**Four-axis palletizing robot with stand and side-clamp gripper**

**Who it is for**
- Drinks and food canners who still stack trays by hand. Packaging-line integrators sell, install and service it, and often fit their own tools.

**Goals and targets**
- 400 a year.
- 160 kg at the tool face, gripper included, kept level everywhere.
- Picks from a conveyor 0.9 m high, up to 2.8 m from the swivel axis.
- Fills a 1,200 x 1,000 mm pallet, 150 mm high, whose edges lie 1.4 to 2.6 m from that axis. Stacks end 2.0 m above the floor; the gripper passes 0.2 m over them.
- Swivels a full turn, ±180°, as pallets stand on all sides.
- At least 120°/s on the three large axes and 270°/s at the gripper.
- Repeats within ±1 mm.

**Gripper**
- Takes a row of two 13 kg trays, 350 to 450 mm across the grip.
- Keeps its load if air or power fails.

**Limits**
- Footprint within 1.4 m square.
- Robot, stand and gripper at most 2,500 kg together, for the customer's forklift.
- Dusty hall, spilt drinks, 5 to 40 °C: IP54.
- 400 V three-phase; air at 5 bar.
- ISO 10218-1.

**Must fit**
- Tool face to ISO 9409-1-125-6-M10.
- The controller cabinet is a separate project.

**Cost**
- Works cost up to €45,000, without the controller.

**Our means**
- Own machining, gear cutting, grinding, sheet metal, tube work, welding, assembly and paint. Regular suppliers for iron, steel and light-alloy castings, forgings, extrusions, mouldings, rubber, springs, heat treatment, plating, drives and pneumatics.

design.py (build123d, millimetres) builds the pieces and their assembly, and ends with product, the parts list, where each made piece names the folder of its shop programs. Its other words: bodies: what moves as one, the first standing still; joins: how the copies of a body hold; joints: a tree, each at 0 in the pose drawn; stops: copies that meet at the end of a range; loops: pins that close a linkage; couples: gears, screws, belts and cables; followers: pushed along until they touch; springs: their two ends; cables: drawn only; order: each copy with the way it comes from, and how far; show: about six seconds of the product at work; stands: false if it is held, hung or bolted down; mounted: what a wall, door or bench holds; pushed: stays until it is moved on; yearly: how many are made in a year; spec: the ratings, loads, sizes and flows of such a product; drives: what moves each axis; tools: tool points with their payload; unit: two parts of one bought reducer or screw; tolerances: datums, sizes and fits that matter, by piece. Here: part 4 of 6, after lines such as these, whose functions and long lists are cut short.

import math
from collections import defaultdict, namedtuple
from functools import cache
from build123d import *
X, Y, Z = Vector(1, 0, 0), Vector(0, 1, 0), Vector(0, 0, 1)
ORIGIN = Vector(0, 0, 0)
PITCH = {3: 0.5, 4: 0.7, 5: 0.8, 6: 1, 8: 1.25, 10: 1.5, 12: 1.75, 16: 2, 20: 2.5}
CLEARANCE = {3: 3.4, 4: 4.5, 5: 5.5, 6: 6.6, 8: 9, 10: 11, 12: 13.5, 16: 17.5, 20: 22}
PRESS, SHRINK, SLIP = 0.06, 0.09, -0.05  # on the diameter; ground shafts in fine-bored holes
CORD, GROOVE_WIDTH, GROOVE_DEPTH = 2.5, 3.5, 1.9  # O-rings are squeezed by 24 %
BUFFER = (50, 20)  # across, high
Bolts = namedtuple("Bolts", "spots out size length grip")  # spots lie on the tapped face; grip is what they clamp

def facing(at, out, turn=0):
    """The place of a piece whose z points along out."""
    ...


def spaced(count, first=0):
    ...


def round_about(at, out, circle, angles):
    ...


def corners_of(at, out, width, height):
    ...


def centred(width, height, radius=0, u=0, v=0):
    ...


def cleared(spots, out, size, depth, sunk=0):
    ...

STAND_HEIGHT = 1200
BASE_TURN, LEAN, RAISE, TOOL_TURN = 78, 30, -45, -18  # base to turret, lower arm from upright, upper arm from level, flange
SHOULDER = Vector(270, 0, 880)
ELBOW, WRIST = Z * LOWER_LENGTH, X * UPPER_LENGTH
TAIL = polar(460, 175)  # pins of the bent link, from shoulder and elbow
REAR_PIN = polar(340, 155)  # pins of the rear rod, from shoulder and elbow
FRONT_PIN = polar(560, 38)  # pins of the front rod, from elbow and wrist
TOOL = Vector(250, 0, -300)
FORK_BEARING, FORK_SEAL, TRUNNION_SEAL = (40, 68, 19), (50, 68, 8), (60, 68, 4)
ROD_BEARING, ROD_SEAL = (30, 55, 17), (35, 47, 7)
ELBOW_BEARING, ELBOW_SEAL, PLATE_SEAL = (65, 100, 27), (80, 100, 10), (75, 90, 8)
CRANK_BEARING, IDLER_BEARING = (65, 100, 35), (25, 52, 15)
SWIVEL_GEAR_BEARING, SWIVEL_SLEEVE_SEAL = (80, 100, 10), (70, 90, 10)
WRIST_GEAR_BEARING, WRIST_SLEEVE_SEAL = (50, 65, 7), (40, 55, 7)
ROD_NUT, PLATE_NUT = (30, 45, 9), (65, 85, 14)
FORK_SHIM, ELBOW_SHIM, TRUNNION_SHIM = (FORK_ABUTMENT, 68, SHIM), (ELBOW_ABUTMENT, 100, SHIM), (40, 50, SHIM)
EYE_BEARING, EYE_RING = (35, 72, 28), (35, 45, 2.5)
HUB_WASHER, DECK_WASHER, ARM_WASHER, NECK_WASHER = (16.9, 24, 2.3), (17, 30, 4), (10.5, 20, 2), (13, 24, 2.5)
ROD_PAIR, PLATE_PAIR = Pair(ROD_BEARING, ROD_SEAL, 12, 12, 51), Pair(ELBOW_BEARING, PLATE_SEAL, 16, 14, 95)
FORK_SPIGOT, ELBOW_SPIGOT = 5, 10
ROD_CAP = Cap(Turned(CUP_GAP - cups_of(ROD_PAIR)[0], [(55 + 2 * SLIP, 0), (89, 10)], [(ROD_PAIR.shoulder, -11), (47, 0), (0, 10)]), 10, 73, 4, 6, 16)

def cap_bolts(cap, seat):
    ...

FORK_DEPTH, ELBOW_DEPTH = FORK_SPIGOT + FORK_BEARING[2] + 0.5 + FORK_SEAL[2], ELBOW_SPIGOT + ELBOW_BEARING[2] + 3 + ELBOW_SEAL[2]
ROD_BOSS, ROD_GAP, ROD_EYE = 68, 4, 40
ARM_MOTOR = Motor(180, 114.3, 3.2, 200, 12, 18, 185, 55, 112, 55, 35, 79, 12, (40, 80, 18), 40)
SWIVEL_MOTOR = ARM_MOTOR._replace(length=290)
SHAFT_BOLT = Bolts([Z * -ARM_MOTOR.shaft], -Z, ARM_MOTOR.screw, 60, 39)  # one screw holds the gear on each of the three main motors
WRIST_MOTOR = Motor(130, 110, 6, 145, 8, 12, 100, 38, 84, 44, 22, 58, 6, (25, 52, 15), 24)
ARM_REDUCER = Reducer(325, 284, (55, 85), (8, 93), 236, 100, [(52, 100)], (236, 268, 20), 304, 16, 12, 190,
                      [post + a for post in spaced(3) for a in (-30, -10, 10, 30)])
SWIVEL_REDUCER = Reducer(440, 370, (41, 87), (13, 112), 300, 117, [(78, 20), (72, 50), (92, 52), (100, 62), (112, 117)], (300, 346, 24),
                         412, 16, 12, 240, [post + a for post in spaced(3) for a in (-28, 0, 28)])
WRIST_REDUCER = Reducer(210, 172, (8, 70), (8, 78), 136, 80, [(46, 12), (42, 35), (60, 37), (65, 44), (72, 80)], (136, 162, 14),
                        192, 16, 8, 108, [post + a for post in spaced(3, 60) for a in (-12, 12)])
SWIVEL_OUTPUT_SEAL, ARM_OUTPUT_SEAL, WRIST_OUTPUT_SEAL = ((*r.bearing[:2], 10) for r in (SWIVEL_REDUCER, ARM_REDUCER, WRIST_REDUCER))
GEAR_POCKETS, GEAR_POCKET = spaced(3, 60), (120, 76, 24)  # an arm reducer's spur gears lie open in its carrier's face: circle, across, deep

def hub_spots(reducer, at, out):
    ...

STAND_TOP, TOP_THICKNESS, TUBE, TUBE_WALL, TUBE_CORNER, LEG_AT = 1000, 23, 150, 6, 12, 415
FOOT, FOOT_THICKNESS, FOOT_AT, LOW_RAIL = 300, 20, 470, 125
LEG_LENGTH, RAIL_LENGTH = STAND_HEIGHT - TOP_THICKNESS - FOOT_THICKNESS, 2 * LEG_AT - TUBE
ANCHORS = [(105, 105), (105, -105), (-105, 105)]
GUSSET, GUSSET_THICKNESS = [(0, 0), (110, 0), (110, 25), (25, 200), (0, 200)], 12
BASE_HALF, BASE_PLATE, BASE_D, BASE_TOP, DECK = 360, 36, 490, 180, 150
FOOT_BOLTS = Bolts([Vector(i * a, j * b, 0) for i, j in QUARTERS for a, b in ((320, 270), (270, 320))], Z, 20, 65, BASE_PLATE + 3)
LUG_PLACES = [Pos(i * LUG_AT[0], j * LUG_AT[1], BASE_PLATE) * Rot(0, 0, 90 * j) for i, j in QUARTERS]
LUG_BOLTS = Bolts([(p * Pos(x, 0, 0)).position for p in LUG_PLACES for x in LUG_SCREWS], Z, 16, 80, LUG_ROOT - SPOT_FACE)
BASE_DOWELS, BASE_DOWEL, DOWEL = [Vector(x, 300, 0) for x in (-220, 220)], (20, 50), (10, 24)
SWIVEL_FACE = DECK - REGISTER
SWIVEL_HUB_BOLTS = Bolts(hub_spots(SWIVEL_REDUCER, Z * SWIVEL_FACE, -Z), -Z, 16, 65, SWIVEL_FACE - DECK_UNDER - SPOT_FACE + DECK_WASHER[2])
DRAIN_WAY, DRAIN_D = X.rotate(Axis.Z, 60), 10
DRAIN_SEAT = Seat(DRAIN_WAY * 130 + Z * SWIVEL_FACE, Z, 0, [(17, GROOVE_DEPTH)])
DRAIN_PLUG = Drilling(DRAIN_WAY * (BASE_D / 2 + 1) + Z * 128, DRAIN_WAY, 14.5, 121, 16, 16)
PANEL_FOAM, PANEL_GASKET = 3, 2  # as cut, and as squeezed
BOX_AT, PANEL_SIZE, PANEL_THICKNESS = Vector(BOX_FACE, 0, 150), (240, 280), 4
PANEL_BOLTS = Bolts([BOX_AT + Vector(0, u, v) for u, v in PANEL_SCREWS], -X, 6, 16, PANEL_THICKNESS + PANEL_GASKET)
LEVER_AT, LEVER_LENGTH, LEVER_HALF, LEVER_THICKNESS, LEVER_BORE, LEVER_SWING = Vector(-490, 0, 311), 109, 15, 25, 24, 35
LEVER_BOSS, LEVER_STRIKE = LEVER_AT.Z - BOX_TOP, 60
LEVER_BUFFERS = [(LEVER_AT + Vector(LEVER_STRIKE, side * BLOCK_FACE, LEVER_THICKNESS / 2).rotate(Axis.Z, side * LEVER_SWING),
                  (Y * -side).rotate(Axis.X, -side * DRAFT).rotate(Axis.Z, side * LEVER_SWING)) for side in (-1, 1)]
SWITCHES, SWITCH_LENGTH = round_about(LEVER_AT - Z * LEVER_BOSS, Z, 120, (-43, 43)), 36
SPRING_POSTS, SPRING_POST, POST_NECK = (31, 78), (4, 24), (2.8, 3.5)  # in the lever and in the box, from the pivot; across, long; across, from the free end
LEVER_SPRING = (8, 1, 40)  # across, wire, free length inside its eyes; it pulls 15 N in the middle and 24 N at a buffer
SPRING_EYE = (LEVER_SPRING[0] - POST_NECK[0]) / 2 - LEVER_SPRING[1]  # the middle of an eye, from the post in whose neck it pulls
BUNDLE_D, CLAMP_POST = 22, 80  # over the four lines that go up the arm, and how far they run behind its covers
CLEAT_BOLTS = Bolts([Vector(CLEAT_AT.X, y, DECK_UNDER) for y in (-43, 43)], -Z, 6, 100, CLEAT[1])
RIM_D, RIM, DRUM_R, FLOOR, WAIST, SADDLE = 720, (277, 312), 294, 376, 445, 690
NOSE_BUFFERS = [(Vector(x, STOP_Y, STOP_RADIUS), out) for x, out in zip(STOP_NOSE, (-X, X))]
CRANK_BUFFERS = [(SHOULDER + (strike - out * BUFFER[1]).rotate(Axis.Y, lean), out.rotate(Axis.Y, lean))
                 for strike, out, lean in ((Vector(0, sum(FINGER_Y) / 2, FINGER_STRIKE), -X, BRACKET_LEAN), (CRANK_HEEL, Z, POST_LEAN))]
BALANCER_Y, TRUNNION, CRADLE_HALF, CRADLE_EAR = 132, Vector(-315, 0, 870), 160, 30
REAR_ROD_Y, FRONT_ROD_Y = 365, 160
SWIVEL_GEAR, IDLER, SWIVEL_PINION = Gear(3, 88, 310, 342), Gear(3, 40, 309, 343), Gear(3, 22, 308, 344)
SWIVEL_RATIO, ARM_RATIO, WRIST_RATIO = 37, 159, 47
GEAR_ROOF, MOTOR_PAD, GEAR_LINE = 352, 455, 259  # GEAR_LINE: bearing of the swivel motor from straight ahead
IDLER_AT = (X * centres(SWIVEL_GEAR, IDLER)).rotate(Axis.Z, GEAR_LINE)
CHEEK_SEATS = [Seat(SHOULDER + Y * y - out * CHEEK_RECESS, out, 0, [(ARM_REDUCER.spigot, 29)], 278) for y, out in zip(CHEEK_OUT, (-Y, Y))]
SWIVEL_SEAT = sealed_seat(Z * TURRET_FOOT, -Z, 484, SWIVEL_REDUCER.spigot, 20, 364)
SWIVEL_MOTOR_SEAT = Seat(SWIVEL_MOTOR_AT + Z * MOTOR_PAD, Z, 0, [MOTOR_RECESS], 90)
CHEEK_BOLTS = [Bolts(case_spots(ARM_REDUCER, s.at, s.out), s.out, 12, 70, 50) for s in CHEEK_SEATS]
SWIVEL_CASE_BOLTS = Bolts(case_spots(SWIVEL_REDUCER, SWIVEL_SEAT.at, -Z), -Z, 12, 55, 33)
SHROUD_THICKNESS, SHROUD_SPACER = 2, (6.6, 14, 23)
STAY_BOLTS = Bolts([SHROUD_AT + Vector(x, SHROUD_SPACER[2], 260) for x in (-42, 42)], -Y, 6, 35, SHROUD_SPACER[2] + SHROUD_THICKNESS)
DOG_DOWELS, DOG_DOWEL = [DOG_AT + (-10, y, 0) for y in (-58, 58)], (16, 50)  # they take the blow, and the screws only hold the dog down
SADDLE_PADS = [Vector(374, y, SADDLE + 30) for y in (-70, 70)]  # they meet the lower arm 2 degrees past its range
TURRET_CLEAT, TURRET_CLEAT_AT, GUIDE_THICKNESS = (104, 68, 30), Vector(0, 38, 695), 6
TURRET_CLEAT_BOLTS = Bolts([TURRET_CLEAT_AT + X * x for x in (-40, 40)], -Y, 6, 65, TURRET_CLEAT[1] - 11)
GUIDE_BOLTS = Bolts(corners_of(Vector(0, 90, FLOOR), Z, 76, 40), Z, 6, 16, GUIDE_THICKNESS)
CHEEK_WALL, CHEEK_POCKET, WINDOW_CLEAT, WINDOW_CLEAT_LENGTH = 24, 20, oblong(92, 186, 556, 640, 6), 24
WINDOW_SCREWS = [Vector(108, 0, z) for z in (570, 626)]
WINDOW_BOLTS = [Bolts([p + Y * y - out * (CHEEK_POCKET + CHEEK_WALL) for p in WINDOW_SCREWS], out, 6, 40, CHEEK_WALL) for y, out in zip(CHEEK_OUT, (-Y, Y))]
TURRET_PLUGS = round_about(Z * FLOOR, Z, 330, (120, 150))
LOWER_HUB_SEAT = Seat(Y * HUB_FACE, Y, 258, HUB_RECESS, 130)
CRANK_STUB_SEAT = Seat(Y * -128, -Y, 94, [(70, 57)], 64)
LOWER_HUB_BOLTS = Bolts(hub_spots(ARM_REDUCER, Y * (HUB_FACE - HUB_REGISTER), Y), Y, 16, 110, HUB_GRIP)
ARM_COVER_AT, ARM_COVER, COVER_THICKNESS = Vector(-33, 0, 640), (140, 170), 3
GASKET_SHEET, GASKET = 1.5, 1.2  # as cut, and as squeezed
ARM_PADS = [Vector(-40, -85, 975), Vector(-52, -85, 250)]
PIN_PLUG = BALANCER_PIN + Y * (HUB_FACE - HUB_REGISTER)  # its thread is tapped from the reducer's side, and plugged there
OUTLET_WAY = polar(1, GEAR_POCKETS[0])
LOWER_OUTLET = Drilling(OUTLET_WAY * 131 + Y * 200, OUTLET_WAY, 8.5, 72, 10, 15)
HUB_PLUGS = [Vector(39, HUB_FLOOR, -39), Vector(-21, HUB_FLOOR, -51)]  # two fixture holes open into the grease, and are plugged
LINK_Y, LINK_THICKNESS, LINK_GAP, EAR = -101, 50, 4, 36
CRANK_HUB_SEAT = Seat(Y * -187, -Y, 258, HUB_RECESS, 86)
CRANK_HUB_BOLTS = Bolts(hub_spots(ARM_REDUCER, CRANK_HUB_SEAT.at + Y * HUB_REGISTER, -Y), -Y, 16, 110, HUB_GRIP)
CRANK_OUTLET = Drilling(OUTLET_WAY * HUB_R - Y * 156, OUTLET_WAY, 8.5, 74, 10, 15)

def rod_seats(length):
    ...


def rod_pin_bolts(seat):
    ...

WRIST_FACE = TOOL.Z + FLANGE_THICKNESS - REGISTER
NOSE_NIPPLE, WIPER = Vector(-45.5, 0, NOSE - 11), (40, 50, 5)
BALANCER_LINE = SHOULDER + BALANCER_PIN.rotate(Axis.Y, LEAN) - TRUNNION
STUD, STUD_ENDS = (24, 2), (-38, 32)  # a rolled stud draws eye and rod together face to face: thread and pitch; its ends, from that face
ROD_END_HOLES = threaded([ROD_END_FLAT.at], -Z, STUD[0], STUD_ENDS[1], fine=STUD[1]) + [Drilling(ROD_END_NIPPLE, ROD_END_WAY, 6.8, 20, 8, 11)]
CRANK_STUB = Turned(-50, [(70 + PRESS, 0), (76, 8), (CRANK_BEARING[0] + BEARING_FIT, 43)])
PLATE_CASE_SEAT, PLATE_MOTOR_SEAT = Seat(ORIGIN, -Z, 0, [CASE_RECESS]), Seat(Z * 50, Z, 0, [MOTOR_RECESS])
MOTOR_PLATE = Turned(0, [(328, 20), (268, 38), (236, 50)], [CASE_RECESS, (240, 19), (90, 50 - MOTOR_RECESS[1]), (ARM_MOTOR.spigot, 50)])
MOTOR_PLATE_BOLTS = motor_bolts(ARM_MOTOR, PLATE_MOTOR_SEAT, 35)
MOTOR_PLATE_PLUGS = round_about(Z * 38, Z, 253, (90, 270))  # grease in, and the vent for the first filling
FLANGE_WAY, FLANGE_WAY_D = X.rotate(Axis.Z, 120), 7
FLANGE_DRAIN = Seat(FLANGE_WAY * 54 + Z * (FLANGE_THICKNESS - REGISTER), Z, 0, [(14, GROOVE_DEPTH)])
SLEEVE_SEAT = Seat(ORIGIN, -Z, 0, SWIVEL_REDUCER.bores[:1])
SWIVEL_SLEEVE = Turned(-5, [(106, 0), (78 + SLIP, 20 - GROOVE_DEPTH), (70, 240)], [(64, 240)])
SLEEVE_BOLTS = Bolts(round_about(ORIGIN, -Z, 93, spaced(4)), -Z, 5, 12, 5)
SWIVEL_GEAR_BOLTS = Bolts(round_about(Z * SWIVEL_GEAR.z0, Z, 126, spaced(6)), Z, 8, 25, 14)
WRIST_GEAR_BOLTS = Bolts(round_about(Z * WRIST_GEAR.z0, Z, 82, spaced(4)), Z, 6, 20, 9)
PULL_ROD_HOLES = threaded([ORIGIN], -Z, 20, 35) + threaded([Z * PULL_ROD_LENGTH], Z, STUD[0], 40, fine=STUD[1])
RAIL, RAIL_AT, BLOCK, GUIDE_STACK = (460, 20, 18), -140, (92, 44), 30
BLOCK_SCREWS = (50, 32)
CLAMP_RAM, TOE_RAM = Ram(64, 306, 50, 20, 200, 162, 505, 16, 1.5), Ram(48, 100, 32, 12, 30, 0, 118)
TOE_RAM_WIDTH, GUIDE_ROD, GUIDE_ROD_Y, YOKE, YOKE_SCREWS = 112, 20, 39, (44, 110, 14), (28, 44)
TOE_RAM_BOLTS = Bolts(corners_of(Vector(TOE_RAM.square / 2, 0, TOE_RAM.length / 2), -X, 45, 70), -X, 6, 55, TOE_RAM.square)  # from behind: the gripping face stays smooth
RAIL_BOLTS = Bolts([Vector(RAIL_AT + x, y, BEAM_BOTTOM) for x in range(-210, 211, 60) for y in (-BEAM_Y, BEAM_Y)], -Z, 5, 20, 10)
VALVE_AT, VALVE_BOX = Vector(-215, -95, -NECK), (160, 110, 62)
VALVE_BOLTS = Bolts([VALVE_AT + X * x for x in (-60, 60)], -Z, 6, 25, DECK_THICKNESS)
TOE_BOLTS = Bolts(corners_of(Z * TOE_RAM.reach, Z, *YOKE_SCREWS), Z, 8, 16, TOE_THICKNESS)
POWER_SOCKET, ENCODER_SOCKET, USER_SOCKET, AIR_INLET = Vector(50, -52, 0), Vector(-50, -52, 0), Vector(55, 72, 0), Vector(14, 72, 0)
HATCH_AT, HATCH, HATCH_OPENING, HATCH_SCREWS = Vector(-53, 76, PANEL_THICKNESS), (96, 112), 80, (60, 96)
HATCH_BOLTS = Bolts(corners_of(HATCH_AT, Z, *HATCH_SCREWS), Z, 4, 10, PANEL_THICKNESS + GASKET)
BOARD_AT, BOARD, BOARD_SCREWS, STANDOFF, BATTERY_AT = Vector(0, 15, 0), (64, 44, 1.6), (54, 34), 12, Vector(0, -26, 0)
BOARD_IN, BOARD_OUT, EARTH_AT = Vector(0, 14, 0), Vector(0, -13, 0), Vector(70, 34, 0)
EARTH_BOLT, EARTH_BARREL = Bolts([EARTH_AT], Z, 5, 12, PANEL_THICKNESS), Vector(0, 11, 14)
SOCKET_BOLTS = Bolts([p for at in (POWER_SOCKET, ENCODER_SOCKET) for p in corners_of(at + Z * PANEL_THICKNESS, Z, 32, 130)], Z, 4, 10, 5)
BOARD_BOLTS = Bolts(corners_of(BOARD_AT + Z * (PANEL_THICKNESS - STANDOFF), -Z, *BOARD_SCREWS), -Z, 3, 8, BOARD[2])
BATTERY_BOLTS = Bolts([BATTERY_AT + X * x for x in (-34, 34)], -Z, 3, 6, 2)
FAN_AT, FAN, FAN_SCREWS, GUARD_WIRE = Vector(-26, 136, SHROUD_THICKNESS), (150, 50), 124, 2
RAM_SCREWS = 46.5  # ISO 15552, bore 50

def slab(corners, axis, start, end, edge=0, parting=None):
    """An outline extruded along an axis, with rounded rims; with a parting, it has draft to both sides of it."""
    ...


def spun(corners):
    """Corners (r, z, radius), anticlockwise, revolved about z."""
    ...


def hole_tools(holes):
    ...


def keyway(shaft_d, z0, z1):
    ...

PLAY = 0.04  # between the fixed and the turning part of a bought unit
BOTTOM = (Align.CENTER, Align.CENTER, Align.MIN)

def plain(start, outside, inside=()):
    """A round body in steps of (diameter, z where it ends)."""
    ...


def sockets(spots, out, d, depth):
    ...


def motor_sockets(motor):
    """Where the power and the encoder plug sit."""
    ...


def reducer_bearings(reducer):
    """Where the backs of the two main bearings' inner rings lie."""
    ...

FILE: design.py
def arm_input_gear():
    """z = 0 is the motor's face."""
    with BuildPart() as gear:
        add(plain(-132, [(49, -112), (42, -90), (50, -29)], [(20, -118), (13.5, -ARM_MOTOR.shaft), (35, -29)]))
        add(keyway(35, -ARM_MOTOR.shaft, -29), mode=Mode.SUBTRACT)
    return gear.part

def hollow_input_gear(start, steps, bore, bolts, face):
    with BuildPart() as gear:
        add(plain(start, steps, [(bore, steps[-1][1])]))
        add(sockets([p - Z * face for p in bolts.spots], Z, bolts.size, 14), mode=Mode.SUBTRACT)
    return gear.part


def swivel_input_gear():
    steps = [(80, 62 + PLAY), (86, 66), (110, 115), (92, 151), (150, 165), (100 + SLIP, 179), (86, 207), (80, 217)]
    return hollow_input_gear(52, steps, 73, SWIVEL_GEAR_BOLTS, SWIVEL_FACE)


def wrist_input_gear():
    steps = [(50, 44 + PLAY), (54, 47), (70, 78), (58, 127), (96, 141), (62 + SLIP, 150), (54, 164), (50, 171)]
    return hollow_input_gear(37, steps, 43, WRIST_GEAR_BOLTS, WRIST_FACE)


def rubber_pad(d, height, stud, length):
    return spun([(0, -length), (stud / 2, -length), (stud / 2, 0), (d / 2, 0), (d / 2 - 2, height, 4), (0, height)])


def harness_clamp():
    with BuildPart() as clamp:
        add(plain(0, [(16, CLAMP_POST - 14)], [(6, 14), (0, CLAMP_POST - 14)]))
        add(facing(Z * CLAMP_POST, Y) * plain(-9, [(BUNDLE_D + 12, 9)], [(BUNDLE_D, 9)]))
    return clamp.part


def fan():
    size, depth = FAN
    with BuildPart() as body:
        add(slab(centred(size, size, 14), "z", 0, depth))
        add(plain(0, [(size - 10, depth)], [(54, depth)]), mode=Mode.SUBTRACT)
        with Locations((0, 0, depth - 4)), PolarLocations(size / 4, 4, 45):
            Box(size / 2, 6, 4, align=BOTTOM)
        with Locations((0, 0, depth / 2)), PolarLocations(44, 7):
            Box(44, 36, 1.5, rotation=(35, 0, 0))
        add(sockets(corners_of(ORIGIN, Z, FAN_SCREWS, FAN_SCREWS), -Z, 4, depth), mode=Mode.SUBTRACT)
    return body.part


def fan_guard():
    with BuildPart() as guard:
        with BuildSketch():
            for radius in range(74, 10, -8):
                Circle(radius + GUARD_WIRE / 2)
                Circle(radius - GUARD_WIRE / 2, mode=Mode.SUBTRACT)
            for angle in (-45, 45):
                Rectangle(FAN_SCREWS * math.sqrt(2), 2 * GUARD_WIRE, angle)
            with GridLocations(FAN_SCREWS, FAN_SCREWS, 2, 2):
                Circle(5)
                Circle(CLEARANCE[4] / 2, mode=Mode.SUBTRACT)
        extrude(amount=GUARD_WIRE)
    return guard.part


def heavy_connector():
    """Size 24B housing with its insert, and the hood of the controller's cable."""
    with BuildPart() as connector:
        add(slab(centred(44, 140, 4), "z", 0, 5))
        add(slab(centred(34, 110, 3), "z", -18, 0))
        add(slab(centred(43, 116, 6), "z", 5, 28))
        add(slab(centred(40, 112, 8), "z", 28, 88, (0, 6)))
        add(plain(88, [(36, 100), (30, 114)]))
        add([slab(centred(51, 22, 3, 0, v), "z", 14, 44, 1.5) for v in (-38, 38)])
        add(sockets(corners_of(Z * 5, Z, 32, 130), Z, CLEARANCE[4], 5), mode=Mode.SUBTRACT)
    return connector.part


def lugged_box(size, lug, span, screw):
    """A box on z = 0 with a fixing lug at each end."""
    with BuildPart() as box:
        add(slab(centred(size[0], size[1], 3), "z", 0, size[2], (0, 2)))
        add(slab(centred(span + 3 * screw, 3 * screw, screw), "z", 0, lug))
        add(sockets([Vector(x * span / 2, 0, lug) for x in (-1, 1)], Z, CLEARANCE[screw], lug), mode=Mode.SUBTRACT)
    return box.part


def valve_box():
    length, width, height = VALVE_BOX
    with BuildPart() as box:
        add(slab(centred(length, width, 6), "z", 0, height))
        add(slab(centred(length + 24, width + 20, 8), "z", height - 14, height + 4, 3))
        add(sockets([p - VALVE_AT for p in VALVE_BOLTS.spots], -Z, 6, 14), mode=Mode.SUBTRACT)
    return box.part


def rail_section(play=0.0):
    half = [(10 + play, 0), (10 + play, 6 + play), (7 + play, 8), (7 + play, 11), (10 + play, 13 - play), (10 + play, RAIL[2] + play)]
    return half + [(-y, z) for y, z in half[::-1]]


def guide_rail():
    with BuildPart() as rail:
        add(slab(rail_section(), "x", -RAIL[0] / 2, RAIL[0] / 2))
        add(hole_tools(cleared([Vector(p.X - RAIL_AT, 0, RAIL[2]) for p in RAIL_BOLTS.spots if p.Y > 0], Z, 5, RAIL[2], 8)), mode=Mode.SUBTRACT)
    return rail.part


def guide_block():
    with BuildPart() as block:
        add(slab(centred(*BLOCK, 2), "z", 5, GUIDE_STACK))
        add(slab(rail_section(PLAY), "x", -50, 50), mode=Mode.SUBTRACT)
        add(sockets(corners_of(Z * GUIDE_STACK, Z, *BLOCK_SCREWS), Z, 5, 9), mode=Mode.SUBTRACT)
    return block.part


def piston_length(ram):
    return ram.length - ram.stroke - 50


def ram_barrel(ram, holes):
    with BuildPart() as barrel:
        add(slab(centred(ram.square - 4, ram.square - 4, 9), "z", 0, ram.length))
        add([slab(centred(ram.square, ram.square, 4), "z", z, z + 24) for z in (0, ram.length - 24)])
        add(plain(25, [(ram.bore, ram.length - 25), (ram.rod + 2 * PLAY, ram.length)]), mode=Mode.SUBTRACT)
        add(sockets(*holes), mode=Mode.SUBTRACT)
    return barrel.part


def ram_piston(ram):
    start = 25 + ram.out
    return plain(start, [(ram.bore - 2 * PLAY, start + piston_length(ram)), (ram.rod, ram.reach), (ram.thread, ram.reach + 2 * ram.thread)])


def guided_barrel(ram):
    with BuildPart() as barrel:
        add(slab(centred(ram.square, TOE_RAM_WIDTH, 3), "z", 0, ram.length))
        add(plain(25, [(ram.bore, ram.length - 25), (ram.rod + 2 * PLAY, ram.length)]), mode=Mode.SUBTRACT)
        add(sockets([Y * -GUIDE_ROD_Y, Y * GUIDE_ROD_Y], -Z, GUIDE_ROD + PLAY, ram.length), mode=Mode.SUBTRACT)
        add(sockets(TOE_RAM_BOLTS.spots, X, CLEARANCE[TOE_RAM_BOLTS.size], ram.square), mode=Mode.SUBTRACT)
    return barrel.part


def guided_piston(ram):
    """The piston, its rod and the two guide rods, all fast in the yoke."""
    back = ram.reach - YOKE[2]
    with BuildPart() as piston:
        add(slab(centred(*YOKE[:2], 3), "z", back, ram.reach))
        add(plain(25, [(ram.bore - 2 * PLAY, 25 + piston_length(ram)), (ram.rod, back)]))
        with Locations(Y * -GUIDE_ROD_Y, Y * GUIDE_ROD_Y):
            Cylinder(GUIDE_ROD / 2, back, align=BOTTOM)
        add(sockets(*YOKE_HOLES), mode=Mode.SUBTRACT)
    return piston.part


MOTOR_SIDE_HOLES = ([(p - SWIVEL_MOTOR_SEAT.at).rotate(Axis.Z, 180) for p in STAY_BOLTS.spots], Y, 6, 14)
SLEEVE_SCREW_HOLES = (SLEEVE_BOLTS.spots, -Z, 5, 10)
ARM_CARRIER_HOLES = [(round_about(ORIGIN, Z, GEAR_POCKET[0], GEAR_POCKETS), -Z, *GEAR_POCKET[1:])]
SWIVEL_CARRIER_HOLES = [SLEEVE_SCREW_HOLES, ([DRAIN_SEAT.at - Z * SWIVEL_FACE], -Z, DRAIN_D, SWIVEL_REDUCER.length)]
WRIST_CARRIER_HOLES = [([FLANGE_DRAIN.at - Z * FLANGE_DRAIN.at.Z], -Z, FLANGE_WAY_D, 44), ([FLANGE_WAY * WRIST_REDUCER.carrier_d / 2 + Z * 38], FLANGE_WAY, 6, 16)]
WINDOW_CLEAT_HOLES = ([p + Y * WINDOW_CLEAT_LENGTH / 2 for p in WINDOW_SCREWS], Y, 6, WINDOW_CLEAT_LENGTH)
CLAMP_RAM_HOLES = (corners_of(ORIGIN, Z, RAM_SCREWS, RAM_SCREWS), -Z, 8, 20)
YOKE_HOLES = (TOE_BOLTS.spots, Z, TOE_BOLTS.size, YOKE[2])


STAND_FRAME = Rot(0, 0, BASE_TURN)
TURRET_FRAME = Pos(0, 0, STAND_HEIGHT)
BASE_FRAME = TURRET_FRAME * STAND_FRAME


def spot(frame, point):
    return (frame * Pos(Vector(point))).position


def heading(frame, way):
    return spot(frame, way) - frame.position


LOWER_FRAME = TURRET_FRAME * Pos(SHOULDER) * Rot(0, LEAN, 0)
CRANK_FRAME = TURRET_FRAME * Pos(SHOULDER) * Rot(0, -RAISE, 0)
PLATE_FRAME = Pos(spot(LOWER_FRAME, ELBOW))
UPPER_FRAME = PLATE_FRAME * Rot(0, -RAISE, 0)
WRIST_FRAME = Pos(spot(UPPER_FRAME, WRIST))
LINK_FRAME = Pos(spot(CRANK_FRAME, TAIL + Y * LINK_Y)) * Rot(0, LEAN, 0)
REAR_ROD_FRAME = TURRET_FRAME * Pos(SHOULDER + REAR_PIN + Y * REAR_ROD_Y) * Rot(0, LEAN - 90, 0)
FRONT_ROD_FRAME = PLATE_FRAME * Pos(FRONT_PIN + Y * FRONT_ROD_Y) * Rot(0, -RAISE, 0)
TOOL_FRAME = WRIST_FRAME * Pos(TOOL) * Rot(0, 0, TOOL_TURN)
BALANCER_FRAME = TURRET_FRAME * Pos(TRUNNION + Y * BALANCER_Y) * Rot(0, Z.get_angle(BALANCER_LINE), 0)
PANEL_FRAME = BASE_FRAME * facing(BOX_AT - X * PANEL_GASKET, -X, 180)
LEVER_FRAME = BASE_FRAME * Pos(LEVER_AT)

# ================================================================ the list of pieces
BLUE, BLACK = "#2a4fb0 paint", "black paint"
IRON, CAST_ALUMINIUM, ALUMINIUM, MILD, C45 = "ductile iron", "aluminium A356", "aluminium 6061-T6", "mild steel S235", "steel C45"
ALLOY, GEAR_STEEL, SHEET_STEEL, STAINLESS = "alloy steel 42CrMo4", "case-hardening steel 16MnCr5", "steel DC01", "stainless steel 304"
ACETAL = "acetal (POM)"
pieces = {}
for material, finish, names in [
    (MILD, BLUE, "Stand top, Stand foot, Stand gusset, Stand leg, Stand rail, Swivel dog, Stop lever, Balancer lid, Arm cover, Side cover"),
    ("cast iron", BLUE, "Base"),
    (IRON, BLUE, "Turret, Lower arm, Crank, Bent link, Balancer housing, Balancer cap, Motor plate, Rod end eye"),
    (IRON, "#d9a030 paint", "Shipping lug"),
    ("cast steel", BLUE, "Counterweight"),  # this foundry pours iron only 60 thick
    (CAST_ALUMINIUM, BLUE, "Elbow casing, Upper arm, Elbow plate, Rear rod, Front rod, Wrist body"),  # sent out for T6 before machining
    (ALUMINIUM, BLUE, "Link cap, Pivot cap, Rod cap, Elbow cap, Plate cap"),
    (ALLOY, "steel", "Link pin, Wrist shaft, Elbow shaft, Crank stub, Idler shaft, Balancer pin"),
    (ALLOY, BLUE, "Rod pin, Plate journal, Trunnion pin"),
    (C45, "steel", "Rod spacer, Plate spacer, Pinion washer, Spring seat, Swivel sleeve, Wrist sleeve"),
    (C45, "#b8a545 zinc steel", "Tool flange"),
    (C45, "zinc steel", "Lever pin"),
    ("hardened shaft steel", "chrome", "Pull rod"),
    ("phosphor bronze", "bronze", "Balancer bush"),
    ("spring steel", "blackened steel", "Outer spring, Inner spring"),
    (GEAR_STEEL, "steel", "Swivel gear, Idler gear, Swivel pinion, Wrist gear, Wrist pinion"),
    (SHEET_STEEL, "zinc steel", "Connector panel, Battery hatch, Harness guide, Junction cover"),
    (SHEET_STEEL, BLACK, "Fan shroud"),
    ("rubber NBR", "black rubber", "Arm gasket, Side gasket, Hatch gasket, Grip pad"),
    (ACETAL, "white plastic", "Sleeve liner"),
    ("foam", "black rubber", "Panel gasket"),
    (ALUMINIUM, "aluminium", "Tool adapter, Gripper deck, Gripper end plate, Gripper carriage, Driver block"),
    ("aluminium 6063-T6", "aluminium", "Gripper beam"),
    (STAINLESS, "stainless steel", "Fixed paddle, Moving paddle, Toe plate"),
    ("FR4", "green plastic", "Battery board"),
]:
    pieces.update({name: {"folder": name.lower().replace(" ", "_"), "material": material, "finish": finish} for name in names.split(", ")})


def buy(name, what, grams, finish="steel", **more):
    pieces[name] = {"bought": what, "grams": grams, "finish": finish, "material": "steel", **more}


def male(d, start, end, pitch=None):
    return [{"male": True, "d": d, "pitch": pitch or PITCH[d], "from": Vector(start), "to": Vector(end)}]


def female(spots, out, d, depth, pitch=None):
    return [{"male": False, "d": d, "pitch": pitch or PITCH[d], "from": p, "to": p - out * depth} for p in spots]


for name, what, grams in [("Fork bearing", "tapered roller bearing 32008, 40 x 68 x 19", 280), ("Rod bearing", "tapered roller bearing 32006, 30 x 55 x 17", 170),
                          ("Elbow bearing", "tapered roller bearing 33013, 65 x 100 x 27", 760),
                          ("Crank bearing", "sealed spherical roller bearing 24013-2RS, 65 x 100 x 35", 920),
                          ("Idler bearing", "ball bearing 6205, 25 x 52 x 15", 130), ("Swivel gear bearing", "ball bearing 6816, 80 x 100 x 10", 150),
                          ("Wrist gear bearing", "ball bearing 6810, 50 x 65 x 7", 50),
                          ("Eye bearing", "sealed spherical roller bearing BS2-2207 with grease groove, 35 x 72 x 28", 520)]:
    buy(f"{name} inner", what, 0.6 * grams)
    buy(f"{name} outer", what, 0.4 * grams)
for name, size in [("Fork seal", FORK_SEAL), ("Rod seal", ROD_SEAL), ("Elbow seal", ELBOW_SEAL), ("Plate seal", PLATE_SEAL), ("Trunnion seal", TRUNNION_SEAL),
                   ("Swivel sleeve seal", SWIVEL_SLEEVE_SEAL), ("Wrist sleeve seal", WRIST_SLEEVE_SEAL), ("Swivel output seal", SWIVEL_OUTPUT_SEAL),
                   ("Arm output seal", ARM_OUTPUT_SEAL), ("Wrist output seal", WRIST_OUTPUT_SEAL)]:
    buy(name, "radial shaft seal {} x {} x {}".format(*size), round(0.4 * size[0]), "black rubber", material="rubber NBR")
BIG_RATING, SMALL_RATING = "5.5 kW, 35 N m at 21 A, peak 53 A", "1.3 kW, 8.3 N m at 5.4 A, peak 14 A"
for name, motor, rating, grams in [("Swivel motor", SWIVEL_MOTOR, BIG_RATING, (20000, 9000, 4000, 700, 370)), ("Arm motor", ARM_MOTOR, BIG_RATING, (15000, 7000, 4000, 700, 370)),
                                   ("Wrist motor", WRIST_MOTOR, SMALL_RATING, (4600, 1900, 1500, 400, 130))]:
    what = f"robot AC servo motor 400 V {rating}, 1500 rpm rated, 4000 rpm top, with shaft seal, 24 V brake and absolute encoder, {motor.square} flange"
    power, encoder = motor_sockets(motor)
    buy(f"{name} stator", what, grams[0], BLACK)
    buy(f"{name} rotor", what, grams[1], threads=female([Z * -motor.shaft], -Z, motor.screw, 2.5 * motor.screw))
    buy(f"{name} brake", what, grams[2], BLACK, threads=male(motor.plug, power, power + Y * 10, 1.5))
    buy(f"{name} encoder", what, grams[3], BLACK, threads=male(16, encoder, encoder + Y * 10, 1))
    buy(f"{name} bearing", what, grams[4])
for name, what, grams in [("Swivel reducer", f"hollow cycloidal reducer 3900 N m, {SWIVEL_RATIO}:1", (34000, 44000, 6000, 2200)),
                          ("Arm reducer", f"cycloidal reducer 4900 N m, {ARM_RATIO}:1", (17000, 31000, 900, 1000)),
                          ("Wrist reducer", f"hollow cycloidal reducer 500 N m, {WRIST_RATIO}:1", (7000, 6000, 1700, 340))]:
    buy(f"{name} case", what, grams[0], BLUE)
    buy(f"{name} carrier", what, grams[1])
    buy(f"{name} input gear", what, grams[2])
    buy(f"{name} main bearing inner", what, grams[3])
    buy(f"{name} main bearing outer", what, grams[3] / 2)
for name, reducer, size, bolts, face in [("Swivel", SWIVEL_REDUCER, 16, SWIVEL_GEAR_BOLTS, SWIVEL_FACE), ("Wrist", WRIST_REDUCER, 10, WRIST_GEAR_BOLTS, WRIST_FACE)]:
    pieces[f"{name} reducer carrier"]["threads"] = female(hub_spots(reducer, ORIGIN, Z), -Z, size, 2 * size)
    pieces[f"{name} reducer input gear"]["threads"] = female([p - Z * face for p in bolts.spots], Z, bolts.size, 14)
pieces["Swivel reducer carrier"]["threads"] += female(*SLEEVE_SCREW_HOLES)
pieces["Swivel motor stator"]["threads"] = female(*MOTOR_SIDE_HOLES)
for name, holes in (("Pull rod", PULL_ROD_HOLES), ("Rod end eye", ROD_END_HOLES)):
    pieces[name]["threads"] = [thread for h in holes for thread in female([h.at], h.out, h.tap, h.tap_depth, PITCH.get(h.tap, STUD[1]))]
for name, size, grams in (("Fork shim", FORK_SHIM, 2.8), ("Elbow shim", ELBOW_SHIM, 5.9), ("Trunnion shim", TRUNNION_SHIM, 2.7)):
    buy(name, "bearing shim ring {} x {} x {}".format(*size), grams)
buy("Hub washer", "hardened conical washer for socket screws {} x {} x {}".format(*HUB_WASHER), 4, "blackened steel")
for name, size, grams in (("Deck washer", DECK_WASHER, 15), ("Arm washer", ARM_WASHER, 4), ("Neck washer", NECK_WASHER, 6)):
    buy(name, "hardened washer 300 HV {} x {} x {}".format(*size), grams, "zinc steel")
buy("Shroud spacer", "spacer sleeve {} x {} x {}".format(*SHROUD_SPACER), 21, "zinc steel")
buy("Rod lock nut", "self-locking bearing nut KMK 6, M30 x 1.5", 55, threads=female([ORIGIN], -Z, ROD_NUT[0], ROD_NUT[2], 1.5))
buy("Plate lock nut", "self-locking bearing nut KMK 13, M65 x 2", 240, threads=female([ORIGIN], -Z, PLATE_NUT[0], PLATE_NUT[2], 2))
buy("Eye ring", "hardened support ring DIN 988 {} x {} x {}".format(*EYE_RING), 12)
buy("Rod end stud", "stud DIN 976 M24 x 2 x 70, 10.9", 220, "blackened steel", threads=male(STUD[0], Z * STUD_ENDS[1], Z * STUD_ENDS[0], STUD[1]))
buy("Floor anchor", "floor anchor M20 with nut, drawn down to the floor", 200, "zinc steel")
buy("Eye bolt", "lifting eye bolt DIN 580 M16", 280, "zinc steel", threads=male(16, ORIGIN, Z * -27))
buy("Grease nipple", "grease nipple DIN 71412 M8", 5, "zinc steel", threads=male(8, ORIGIN, Z * -8))
buy("Grease plug", "hexagon screw plug DIN 910 M10", 14, "zinc steel", threads=male(10, ORIGIN, Z * -12))
buy("Drain plug", "hexagon screw plug DIN 910 M16 x 1.5", 40, "zinc steel", threads=male(16, ORIGIN, Z * -12, 1.5))
buy("Lid plug", "blind rubber grommet 50", 20, "#4a5878 rubber", material="rubber NBR")
buy("Rod wiper", "rod wiper {} x {} x {}".format(*WIPER), 8, "black rubber", material="rubber NBR")
buy("Base dowel", "hardened dowel pin ISO 8734 {} x {}".format(*BASE_DOWEL), 120)
buy("Dog dowel", "hardened dowel pin ISO 8734 {} x {}".format(*DOG_DOWEL), 78)
buy("Diamond pin", "hardened diamond locating pin, straight, {} m6 x {}".format(*DOWEL), 12)
DOWEL_PAIR = ("Dowel", "Diamond pin")
buy("Spring post", "grooved pin with neck DIN 1469 {} x {}".format(*SPRING_POST), 2.3, "zinc steel")
buy("Lever spring", "tension spring with two eyes, {} across, wire {}, free length {}, 1 N/mm".format(*LEVER_SPRING), 4, "stainless steel")
buy("Stop buffer", "urethane buffer {} x {}, 95 Shore A, with M10 stud".format(*BUFFER), 70, "black rubber", material="TPU", threads=male(10, ORIGIN, Z * -14))
for part, grams in (("stator", 450), ("rotor", 250)):
    buy(f"Rotary joint {part}", "rotary union with slip ring, one 10 mm air way and 8 x 2 A, with plugs above and two tails below", grams, "aluminium", material="aluminium")
buy("Stop pad", "urethane buffer 40 x 16 with M8 stud", 35, "black rubber", material="TPU", threads=male(8, ORIGIN, Z * -11))
buy("Harness clamp", f"hinged cable clamp {BUNDLE_D} with a rubber liner, on a post, M6", 30, "black plastic", material="PA6", threads=female([ORIGIN], -Z, 6, 14))
buy("Wrist grommet", "rubber grommet 34 x 28", 5, "black rubber", material="rubber NBR")
buy("Neck grommet", "split rubber grommet 25 for two lines, 8 and 10", 4, "black rubber", material="rubber NBR")
buy("Air coupling", "straight push-in union for 10 mm tube", 15, "black plastic", material="PBT-GF30")
buy("Lead coupling", "keyed cable socket and plug M12, 8 poles 2 A, mated", 40, "black plastic", material="PA6")
buy("Coupling clamp", "split twin tube clamp 15 and 18, on a foot", 60, "black plastic", material="PP")
buy("Harness cleat", "split cable cleat with a rubber insert for each line", 260, "black plastic", material="PA6")
buy("Turret cleat", "split cable cleat, low, with a rubber insert for each line", 190, "black plastic", material="PA6")
buy("Window cleat", "split cable cleat for five lines, with rubber inserts and two M6 bushes", 170, "black plastic", material="PA6", threads=female(*WINDOW_CLEAT_HOLES))
buy("Cable transit", "split expanding multi-cable transit, IP65", 420, "black rubber", material="rubber EPDM")
buy("Earth lug", "angled ring cable lug M5, 10 mm2", 5, "zinc steel", material="copper")
for name, motor, amperes, grams in (("Power plug", ARM_MOTOR, 70, 320), ("Wrist plug", WRIST_MOTOR, 28, 110)):
    buy(name, f"keyed angle plug, 6 poles, 630 V {amperes} A", grams, "#303030 paint", material="zinc", threads=female([ORIGIN], -Z, motor.plug, 11, 1.5))
buy("Encoder plug", "keyed angle plug, 10 poles, 3 A", 50, "#303030 paint", material="zinc", threads=female([ORIGIN], -Z, 16, 11, 1))
buy("Cooling fan", "axial fan 150 x 50, 24 V 18 W", 750, "#2c2d2b paint", material="aluminium", threads=female(corners_of(ORIGIN, Z, FAN_SCREWS, FAN_SCREWS), -Z, 4, FAN[1]))
buy("Fan guard", "wire finger guard for a 150 fan", 80, "chrome")
buy("Power connector", "heavy-duty connector 24B with hood, 690 V 70 A", 700, "#9a9d9c paint", material="aluminium")
buy("Encoder connector", "heavy-duty connector 24B with hood, 64 poles 10 A", 650, "#9a9d9c paint", material="aluminium")
buy("User socket", "round panel socket M20, 17 poles", 60, "#303030 paint", material="zinc", threads=male(20, ORIGIN, Z * -12, 1.5))
buy("Air inlet", "bulkhead push-in fitting M16 for 10 mm tube", 45, "brass", material="brass", threads=male(16, ORIGIN, Z * -12, 1.5))
buy("Backup battery", "lithium primary battery pack 3.6 V 2 Ah with protection, in a holder", 30, "black plastic", material="ABS")
buy("Overtravel switch", "inductive switch M8 x 1 with lock nut, 24 V, normally closed, range 2", 25, "chrome", material="brass", threads=male(8, ORIGIN, Z * -SWITCH_LENGTH, 1))
buy("Valve box", "valve terminal 24 V, two bistable 5/2 valves, non-return valve and regulator, in an enclosure", 1100, "#b9b7b0 paint", material="aluminium",
    threads=female([p - VALVE_AT for p in VALVE_BOLTS.spots], -Z, 6, 14))
buy("Guide rail", "linear ball guide size 20, 460 long", 1050)
buy("Guide block", "linear ball guide size 20, 460 long", 390, threads=female(corners_of(Z * GUIDE_STACK, Z, *BLOCK_SCREWS), Z, 5, 9))
CLAMP_UNIT, TOE_UNIT = "pneumatic cylinder ISO 15552, 50 x 200", "guided pneumatic cylinder 32 x 30, two guide rods 20 in plain bearings"
buy("Clamp cylinder", CLAMP_UNIT, 1700, "aluminium", material="aluminium", threads=female(*CLAMP_RAM_HOLES))
buy("Clamp piston", CLAMP_UNIT, 900, threads=male(CLAMP_RAM.thread, Z * CLAMP_RAM.reach, Z * (CLAMP_RAM.reach + 2 * CLAMP_RAM.thread), CLAMP_RAM.pitch))
buy("Toe cylinder", TOE_UNIT, 1000, "aluminium", material="aluminium")
buy("Toe piston", TOE_UNIT, 1100, threads=female(*YOKE_HOLES))
# Socket screws are grade 12.9 and hexagon bolts 10.9; all go in with threadlocker, and plugs with thread sealant.
pieces.update({"Base bolt": {"bought": "ISO4017 M20x65"}, "Base washer": {"bought": "ISO7089 M20"}, "Lug bolt": {"bought": "ISO4017 M16x80"},
               "Dowel": {"bought": "ISO2338 10x24"}, "Dog nut": {"bought": "ISO4032 M16"}, "Blanking screw": {"bought": "ISO4026 M8x8"},
               "Hub plug": {"bought": "ISO4026 M10x12"}, "Flange plug": {"bought": "ISO4026 M6x6"}, "Pin screw": {"bought": "ISO4762 M10x100"},
               "Earth stud": {"bought": "ISO4762 M5x12"}, "Earth nut": {"bought": "ISO7040 M5"}, "Standoff": {"bought": f"STANDOFF M3x{STANDOFF}"}})

# ================================================================ places, bodies and order of assembly
places, bodies, joins = defaultdict(list), defaultdict(list), []


def copy_of(name, body, place):
    places[name].append(place)
    bodies[body].append(f"{name}-{len(places[name])}")
    return bodies[body][-1]


class Bench:
    """Where pieces are put together, one step after the other."""

    def __init__(self):
        self.steps = []

    def step(self, copies, *moves):
        """moves lead from the place outward."""
        way = {"path": moves} if len(moves) > 1 else {"from": moves[0].normalized(), "travel": moves[0].length}
        self.steps.append({"put": copies, **(way if self.steps else {})})
        return copies

    def put(self, name, body, place, *moves, travel=200):
        """One copy; without moves it comes along its own z."""
        return self.step([copy_of(name, body, place)], *(moves or [heading(place, Z * travel)]))[0]

    def put_all(self, name, body, many, travel=100):
        return self.step([copy_of(name, body, place) for place in many], heading(many[0], Z * travel))

    def bolt(self, body, frame, bolts, name=None, painted=False):
        if not name:
            name = f"{'Painted screw' if painted else 'Screw'} M{bolts.size}x{bolts.length}"
            pieces[name] = {"bought": f"ISO4762 M{bolts.size}x{bolts.length}", **({"finish": BLUE} if painted else {})}
        return self.put_all(name, body, [frame * facing(p + bolts.out * bolts.grip, bolts.out) for p in bolts.spots], bolts.length + 5)

    def washers(self, name, size, body, frame, bolts):
        self.put_all(name, body, [frame * facing(p + bolts.out * (bolts.grip - size[2]), bolts.out) for p in bolts.spots], 40)

    def o_ring(self, body, frame, seat, step=0):
        """An O-ring in the corner of one step of a seat."""
        d, depth = seat.bores[step]
        size = f"{round(d - 2 * CORD)}x{CORD}"
        pieces[f"O-ring {size}"] = {"bought": f"ORING {size}", "material": "rubber NBR"}
        self.put(f"O-ring {size}", body, frame * facing(seat.at - seat.out * (depth - GROOVE_DEPTH / 2), seat.out), travel=depth + 10)

    def bearing(self, name, place, shaft, housing, travel=120, sliding=None):
        """A bearing between two copies; each ring goes with the body of its seat, and is pressed unless it is the sliding one."""
        seats = {"inner": shaft, "outer": housing}
        rings = [copy_of(f"{name} {side}", body_of(seat), place) for side, seat in seats.items()]
        joins.extend([ring, seats[side], "press"] for ring, side in zip(rings, seats) if sliding not in (side, "both"))
        return self.step(rings, heading(place, Z * travel))

    def pressed(self, name, place, into, travel=120):
        joins.append([self.put(name, body_of(into), place, travel=travel), into, "press"])
        return joins[-1][0]

    def take(self, name, other, *moves):
        self.steps.append({"group": name, "steps": other.steps})
        self.step([f"@{name}"], *moves)


def body_of(copy):
    return next(body for body, copies in bodies.items() if copy in copies)


def reducer_unit(name, reducer, place, body, carrier, *others):
    """A bench with the reducer on it, and its output seal pressed in."""
    bench, (first, second) = Bench(), reducer_bearings(reducer)
    parts = [copy_of(f"{name} reducer case", body, place), carrier, *others]
    for ring in (Pos(0, 0, first), Pos(0, 0, second) * Rot(180, 0, 0)):
        parts += [copy_of(f"{name} reducer main bearing {side}", owner, place * ring) for side, owner in (("inner", body_of(carrier)), ("outer", body))]
    bench.step(parts, Z)
    bench.pressed(f"{name} output seal", place * Pos(0, 0, reducer.case[0] + 1), parts[0], -40)
    return bench


def motor_unit(name, motor, place, body, rotor_body, rotor_place):
    """A bench with the motor on it, ready for its pinion."""
    bench = Bench()
    parts = [copy_of(f"{name} {part}", body, place) for part in ("stator", "brake", "encoder")]
    parts += [copy_of(f"{name} bearing", body, place * Pos(0, 0, z)) for z in (4, motor.length)]
    bench.step(parts + [copy_of(f"{name} rotor", rotor_body, rotor_place)], Z)
    return bench


def plug_places(motor, place):
    return [place * Plane(at, x_dir=-Z, z_dir=Y).location for at in motor_sockets(motor)]


def plug_in(bench, motor, place, body):
    for name, plug in zip(("Wrist plug" if motor == WRIST_MOTOR else "Power plug", "Encoder plug"), plug_places(motor, place)):
        bench.put(name, body, plug, travel=40)


def close_seat(bench, body, frame, seat, name, cap, grease="Grease nipple"):
    face = frame * facing(seat.at, seat.out)
    bench.put(name, body, face, travel=30)
    bench.bolt(body, frame, cap_bolts(cap, seat), painted=True)
    if grease:
        bench.put(grease, body, face * Pos(0, 0, cap.shape.outside[-1][1]), travel=15)


def seal_pivot(bench, name, face, depth, housing):
    """The seal's back lies that deep. Its lip points away from the bearing: dirt stays out, and old grease escapes under it."""
    bench.pressed(name, face * facing(Z * -depth, -Z), housing, -depth - 25)


def close_ear(bench, frame, seat, pin, housing, name, cap):
    """Seal, tapered bearing, shim and cap in one ear of a fork."""
    face = frame * facing(seat.at, seat.out)
    seal_pivot(bench, "Fork seal", face, FORK_DEPTH - FORK_SEAL[2], housing)
    bench.bearing("Fork bearing", face * Pos(0, 0, -FORK_SPIGOT - FORK_BEARING[2]), pin, housing, 40, sliding="outer")
    bench.put("Fork shim", body_of(housing), face * Pos(0, 0, -FORK_SPIGOT), travel=20)
    close_seat(bench, body_of(housing), frame, seat, name, cap)


def fit_pair(bench, name, bearing, pair, face, shaft, housing):
    """Back to back: the cups bear on the spacer between them, and the nut preloads both bearings through the sliding cones."""
    width = pair.bearing[2]
    depth = pair.room + 2 * width + pair.spacer
    bench.bearing(bearing, face * Pos(0, 0, -depth), shaft, housing, depth + 12, sliding="inner")
    bench.put(f"{name} spacer", body_of(housing), face * Pos(0, 0, width - depth), travel=depth)
    bench.bearing(bearing, face * facing(Z * -pair.room, -Z), shaft, housing, -depth, sliding="inner")


def set_pair(bench, name, pair, face, shaft):
    bench.put(f"{name} lock nut", body_of(shaft), face * Pos(0, 0, -pair.room), travel=25)


def fit_rod(bench, name, rod_frame, length, ends):
    """A pin is screwed to each eye, and runs in two tapered bearings under a lock nut and a cap.
    The cups are pressed before the rod comes, while an anvil reaches the back of each boss; the pins then slide through the cones."""
    body, eyes = name.lower(), rod_seats(length)
    pins = [copy_of("Rod pin", body, rod_frame * facing(eye.at, eye.out, 180 if eye.at.X else 0)) for eye in eyes]
    for pin, (frame, seat, housing) in zip(pins, ends):
        fit_pair(bench, "Rod", "Rod bearing", ROD_PAIR, frame * facing(seat.at, seat.out), pin, housing)
    bench.put(name, body, rod_frame, heading(rod_frame, Z * 300))
    for pin, eye, (frame, seat, housing) in zip(pins, eyes, ends):
        bench.step([pin], heading(rod_frame, eye.out * 120))
        bench.bolt(body, rod_frame, rod_pin_bolts(eye), painted=True)
        set_pair(bench, "Rod", ROD_PAIR, frame * facing(seat.at, seat.out), pin)
        close_seat(bench, body_of(housing), frame, seat, "Rod cap", ROD_CAP)


def seal_rod_boss(bench, frame, seat, housing):
    seal_pivot(bench, "Rod seal", frame * facing(seat.at, seat.out), ROD_BOSS - 1 - ROD_SEAL[2], housing)


def fit_cover(bench, body, frame, name, at, bolts, clamp_turn):
    place = frame * facing(at, bolts.out)
    bench.put(f"{name} gasket", body, place * Pos(0, 0, (GASKET - GASKET_SHEET) / 2), travel=30)
    lid = Bench()
    lid.put(f"{name} cover", body, place * Pos(0, 0, GASKET))
    lid.put("Harness clamp", body, place * facing(Z * GASKET, -Z, clamp_turn))
    lid.bolt(body, place, Bolts([Z * GASKET], Z, 6, 16, COVER_THICKNESS), painted=True)
    bench.take(f"{name.lower()} cover", lid, heading(place, Z * 120))
    bench.bolt(body, frame, bolts, painted=True)


line = Bench()

# The stand is MIG welded, upside down on its top plate, which is then faced.
top = line.put("Stand top", "base", STAND_FRAME * Pos(0, 0, STAND_HEIGHT - TOP_THICKNESS))
SIDES = [STAND_FRAME * Rot(0, 0, angle) for angle in spaced(4)]
legs = line.put_all("Stand leg", "base", [side * Pos(LEG_AT, LEG_AT, FOOT_THICKNESS + LEG_LENGTH / 2) * Rot(0, 0, 180) for side in SIDES], -300)
joins += [[leg_copy, top, "weld"] for leg_copy in legs]
for k, side in enumerate(SIDES):
    for level in (STAND_HEIGHT - TOP_THICKNESS - TUBE / 2, LOW_RAIL):
        rail_copy = line.put("Stand rail", "base", side * facing(Vector(LEG_AT, 0, level), Y), heading(side, X * 300))
        joins += [[rail_copy, other, "weld"] for other in [legs[k], legs[k - 1]] + [top] * (level > LOW_RAIL)]
for k, side in enumerate(SIDES):
    foot_copy = line.put("Stand foot", "base", side * Pos(FOOT_AT, FOOT_AT, 0), travel=-100)
    joins.append([foot_copy, legs[k], "weld"])
    for angle in (0, 90):
        place = side * Pos(LEG_AT, LEG_AT, FOOT_THICKNESS) * Rot(0, 0, angle) * Pos(TUBE / 2, GUSSET_THICKNESS / 2, 0) * Rot(90, 0, 0)
        gusset_copy = line.put("Stand gusset", "base", place, heading(place, X * 200))
        joins += [[gusset_copy, other, "weld"] for other in (legs[k], foot_copy)]
anchors = line.put_all("Floor anchor", "base", [side * Pos(FOOT_AT + x, FOOT_AT + y, FOOT_THICKNESS) for side in SIDES for x, y in ANCHORS], 160)
for p in BASE_DOWELS:
    line.pressed("Base dowel", BASE_FRAME * Pos(p - Z * TOP_THICKNESS), top, 40)

# Axis 1: gears and reducer go into the turret from below, then the base under them.
swivel = Bench()
turret_copy = swivel.put("Turret", "turret", TURRET_FRAME)
idler, IDLER_FRAME = Bench(), TURRET_FRAME * Pos(IDLER_AT) * Rot(0, 0, GEAR_LINE + 180 / IDLER.teeth)

idler_copy = idler.put("Idler gear", "idler", IDLER_FRAME)
idler_shaft = copy_of("Idler shaft", "turret", IDLER_FRAME)
idler.bearing("Idler bearing", IDLER_FRAME * Pos(0, 0, IDLER.z0), idler_shaft, idler_copy, -40, sliding="inner")
idler.bearing("Idler bearing", IDLER_FRAME * Pos(0, 0, IDLER.z1 - IDLER_BEARING[2]), idler_shaft, idler_copy, 40, sliding="inner")
swivel.take("idler", idler, Z * 3, -IDLER_AT, Z * -200)
swivel.step([idler_shaft], Z * 800)
joins.append([idler_shaft, turret_copy, "press"])
SWIVEL_CASE, SWIVEL_CARRIER = (frame * Pos(0, 0, SWIVEL_FACE) for frame in (TURRET_FRAME, BASE_FRAME))
SWIVEL_GEAR_FRAME = TURRET_FRAME * Rot(0, 0, GEAR_LINE)
carrier_copy = copy_of("Swivel reducer carrier", "base", SWIVEL_CARRIER)
input_copy = copy_of("Swivel reducer input gear", "swivel gear", SWIVEL_GEAR_FRAME * Pos(0, 0, SWIVEL_FACE))
drive = reducer_unit("Swivel", SWIVEL_REDUCER, SWIVEL_CASE, "turret", carrier_copy, input_copy)
drive.o_ring("base", SWIVEL_CARRIER, SLEEVE_SEAT)
sleeve_copy = drive.put("Swivel sleeve", "base", SWIVEL_CARRIER, travel=-260)
drive.bolt("base", SWIVEL_CARRIER, SLEEVE_BOLTS)
drive.put("Swivel gear", "swivel gear", SWIVEL_GEAR_FRAME)
drive.bolt("swivel gear", SWIVEL_GEAR_FRAME, SWIVEL_GEAR_BOLTS)
drive.bearing("Swivel gear bearing", TURRET_FRAME * Pos(0, 0, GEAR_ROOF), input_copy, turret_copy)
swivel.o_ring("turret", TURRET_FRAME, SWIVEL_SEAT)
swivel.take("swivel reducer", drive, Z * -300)
swivel.bolt("turret", TURRET_FRAME, SWIVEL_CASE_BOLTS)
swivel.pressed("Swivel sleeve seal", TURRET_FRAME * facing(Z * (FLOOR - 1), -Z), turret_copy, -60)
footing = Bench()
base_copy = footing.put("Base", "base", BASE_FRAME)
lever_buffers = [footing.put("Stop buffer", "base", BASE_FRAME * facing(at, out), heading(BASE_FRAME, out * 16), Z * 80) for at, out in LEVER_BUFFERS]
footing.put_all("Overtravel switch", "base", [BASE_FRAME * Pos(p) for p in SWITCHES])
POST_PLACES = [LEVER_FRAME * facing(Vector(x, 0, -LEVER_BOSS / 2), out) for x, out in zip(SPRING_POSTS, (-Z, Z))]
footing.pressed("Spring post", POST_PLACES[1], base_copy, 30)
HOOKING = (heading(LEVER_FRAME, X * SPRING_EYE), Z * 80)
footing.put("Lever spring", "base", LEVER_FRAME * facing(Vector(SPRING_POSTS[0], 0, -LEVER_BOSS / 2), X), *HOOKING)
toggle = Bench()
lever_copy = toggle.put("Stop lever", "stop lever", LEVER_FRAME)
toggle.pressed("Spring post", POST_PLACES[0], lever_copy, 30)
footing.take("stop lever", toggle, *HOOKING)
footing.pressed("Lever pin", LEVER_FRAME, base_copy, 80)
footing.o_ring("base", BASE_FRAME, DRAIN_SEAT)
footing.put("Drain plug", "base", BASE_FRAME * facing(DRAIN_PLUG.at, DRAIN_WAY), travel=20)
swivel.take("base", footing, Z * -300)
swivel.washers("Deck washer", DECK_WASHER, "base", BASE_FRAME, SWIVEL_HUB_BOLTS)
swivel.bolt("base", BASE_FRAME, SWIVEL_HUB_BOLTS)
for out, z in ((-Z, SWIVEL_SLEEVE.start), (Z, SWIVEL_SLEEVE.outside[-1][1])):
    swivel.pressed("Sleeve liner", SWIVEL_CARRIER * facing(Z * z, out), sleeve_copy, 130)
line.take("swivel", swivel, Z * 300)
for k, lug_place in enumerate(LUG_PLACES):
    outward = heading(BASE_FRAME * lug_place, X * 600)
    for name, spots, height, lift in [("Base washer", FOOT_BOLTS.spots, BASE_PLATE, 10), ("Base bolt", FOOT_BOLTS.spots, FOOT_BOLTS.grip, 70)]:
        line.step([copy_of(name, "base", BASE_FRAME * Pos(p + Z * height)) for p in spots[2 * k:2 * k + 2]], Z * lift, outward)
    line.put("Shipping lug", "base", BASE_FRAME * lug_place, Z * 30, outward)
    line.step([copy_of("Lug bolt", "base", BASE_FRAME * Pos(p + Z * LUG_BOLTS.grip)) for p in LUG_BOLTS.spots[2 * k:2 * k + 2]], Z * 85, outward)
line.put_all("Grease plug", "turret", [TURRET_FRAME * Pos(p) for p in TURRET_PLUGS], 20)
line.put_all("Stop pad", "turret", [TURRET_FRAME * Pos(p) for p in SADDLE_PADS], 30)
for at, out in CRANK_BUFFERS:
    line.put("Stop buffer", "turret", TURRET_FRAME * facing(at, out), travel=30)

# The harness is wired to the connector panel on the bench, and is fed in by its free ends until the panel seats.
# Only then do the split transit and cleat close round it, through the stand's hand hole.
panel, PANEL_FACE = Bench(), PANEL_FRAME * Pos(0, 0, PANEL_THICKNESS)
panel.put("Connector panel", "base", PANEL_FRAME)
panel.bolt("base", PANEL_FRAME, EARTH_BOLT, "Earth stud")
EARTH_FRAME = PANEL_FRAME * facing(EARTH_AT, -Z, 180)
panel.put("Earth lug", "base", EARTH_FRAME)
panel.put("Earth nut", "base", EARTH_FRAME * Pos(0, 0, 1))
for name, at in (("Power connector", POWER_SOCKET), ("Encoder connector", ENCODER_SOCKET), ("User socket", USER_SOCKET), ("Air inlet", AIR_INLET)):
    panel.put(name, "base", PANEL_FACE * Pos(at))
panel.bolt("base", PANEL_FRAME, SOCKET_BOLTS)
line.put("Panel gasket", "base", PANEL_FRAME * Pos(0, 0, -(PANEL_GASKET + PANEL_FOAM) / 2), travel=30)
line.take("connector panel", panel, heading(PANEL_FRAME, Z * 100))
line.bolt("base", BASE_FRAME, PANEL_BOLTS)
BY_HAND_HOLE = (Z * -500, heading(BASE_FRAME, Y * 900))
joins.append([line.put("Cable transit", "base", BASE_FRAME, heading(BASE_FRAME, X * 120), *BY_HAND_HOLE), base_copy, "press"])
line.put("Harness cleat", "base", BASE_FRAME, *BY_HAND_HOLE)
line.bolt("base", BASE_FRAME, CLEAT_BOLTS)
line.put("Harness guide", "turret", TURRET_FRAME * Plane((0, TURRET_CLEAT_AT.Y, FLOOR), x_dir=Z, z_dir=Y).location, Z * 900)
line.bolt("turret", TURRET_FRAME, GUIDE_BOLTS)
line.put("Turret cleat", "turret", TURRET_FRAME, travel=600)
line.bolt("turret", TURRET_FRAME, TURRET_CLEAT_BOLTS)
for bolts in WINDOW_BOLTS:
    line.put("Window cleat", "turret", TURRET_FRAME * Pos(Y * bolts.spots[0].Y - bolts.out * WINDOW_CLEAT_LENGTH / 2), bolts.out * -100, Z * 700)
    line.bolt("turret", TURRET_FRAME, bolts, painted=True)
hatch, HATCH_FRAME = Bench(), PANEL_FRAME * Pos(HATCH_AT + Z * GASKET)
hatch_copy = hatch.put("Battery hatch", "base", HATCH_FRAME)
for p in corners_of(BOARD_AT + Z * PANEL_THICKNESS, Z, *BOARD_SCREWS):
    hatch.pressed("Standoff", HATCH_FRAME * facing(p, -Z), hatch_copy, -20)
BOARD_FRAME = HATCH_FRAME * facing(BOARD_AT + Z * (PANEL_THICKNESS - STANDOFF), -Z)
hatch.put("Battery board", "base", BOARD_FRAME)
hatch.bolt("base", HATCH_FRAME, BOARD_BOLTS)
hatch.put("Backup battery", "base", HATCH_FRAME * facing(BATTERY_AT, -Z))
hatch.bolt("base", HATCH_FRAME, BATTERY_BOLTS)
line.put("Hatch gasket", "base", PANEL_FRAME * Pos(HATCH_AT + Z * (GASKET - GASKET_SHEET) / 2), travel=130)
line.take("battery hatch", hatch, heading(PANEL_FRAME, Z * 130))
line.bolt("base", PANEL_FRAME, HATCH_BOLTS)

# Axes 2 and 3: lower arm and crank are hoisted in together, and the reducers follow from outside.
arms = Bench()
lower_copy = arms.put("Lower arm", "lower arm", LOWER_FRAME)
arms.put_all("Hub plug", "lower arm", [LOWER_FRAME * facing(p, Y) for p in [*HUB_PLUGS, PIN_PLUG - Y]], 50)
arms.put("Grease plug", "lower arm", LOWER_FRAME * facing(LOWER_OUTLET.at, OUTLET_WAY), travel=20)
STUB = LOWER_FRAME * facing(CRANK_STUB_SEAT.at, -Y)
stub_copy = arms.pressed("Crank stub", STUB, lower_copy)
crank_copy = copy_of("Crank", "crank", CRANK_FRAME)
arms.bearing("Crank bearing", STUB * Pos(0, 0, CRANK_STUB.outside[1][1]), stub_copy, crank_copy, sliding="outer")
arms.put_all("Stop pad", "lower arm", [LOWER_FRAME * facing(p, -X) for p in ARM_PADS], 30)
for at, out in NOSE_BUFFERS:
    arms.put("Stop buffer", "lower arm", LOWER_FRAME * facing(at, out), travel=30)
arms.step([crank_copy], Y * -200)
arms.put("Grease plug", "crank", CRANK_FRAME * facing(CRANK_OUTLET.at, OUTLET_WAY), travel=20)
arms.o_ring("crank", CRANK_FRAME, CRANK_HUB_SEAT)
arms.o_ring("lower arm", LOWER_FRAME, LOWER_HUB_SEAT)
line.take("lower arm and crank", arms, heading(LOWER_FRAME, Z * 700))
ARM_MOTOR_PLACES = {}
for body, frame, seat, case_bolts, hub_bolts in zip(("crank", "lower arm"), (CRANK_FRAME, LOWER_FRAME), CHEEK_SEATS, CHEEK_BOLTS, (CRANK_HUB_BOLTS, LOWER_HUB_BOLTS)):
    cheek = TURRET_FRAME * facing(seat.at, seat.out, 0 if seat.out == Y else 180)
    carrier_copy = copy_of("Arm reducer carrier", body, frame * facing(Y * hub_bolts.spots[0].Y, seat.out))
    line.take(f"{body} reducer", reducer_unit("Arm", ARM_REDUCER, cheek * Pos(0, 0, -ARM_REDUCER.flange[0]), "turret", carrier_copy), seat.out * 300)
    line.washers("Hub washer", HUB_WASHER, body, frame, hub_bolts)
    line.bolt(body, frame, hub_bolts)
    plate_place = cheek * Pos(0, 0, ARM_REDUCER.flange[1] - ARM_REDUCER.flange[0])
    cover = Bench()
    cover.put("Motor plate", "turret", plate_place)
    for recess in (PLATE_CASE_SEAT, PLATE_MOTOR_SEAT):
        cover.o_ring("turret", plate_place, recess)
    line.take(f"{body} motor plate", cover, seat.out * 200)
    line.bolt("turret", TURRET_FRAME, case_bolts, painted=True)
    for name, p in zip(("Grease nipple", "Blanking screw"), MOTOR_PLATE_PLUGS):
        line.put(name, "turret", plate_place * Pos(p), travel=30)
    place = ARM_MOTOR_PLACES[body] = plate_place * Pos(0, 0, MOTOR_PLATE.outside[-1][1])
    unit = motor_unit("Arm motor", ARM_MOTOR, place, "turret", f"{body} rotor", place)
    unit.put("Arm reducer input gear", f"{body} rotor", place, travel=-80)
    unit.bolt(f"{body} rotor", place, SHAFT_BOLT)
    line.take(f"{body} motor", unit, seat.out * 200)
    line.bolt("turret", plate_place, MOTOR_PLATE_BOLTS)
    plug_in(line, ARM_MOTOR, place, "turret")

# Elbow: one shaft is shrunk through the warmed casing, and the elbow plate turns on a journal bolted to the far ear.
casing_copy = line.put("Elbow casing", "upper arm", UPPER_FRAME, heading(LOWER_FRAME, Z * 400))
shaft_copy = line.pressed("Elbow shaft", UPPER_FRAME * facing(ORIGIN, Y), casing_copy, -320)
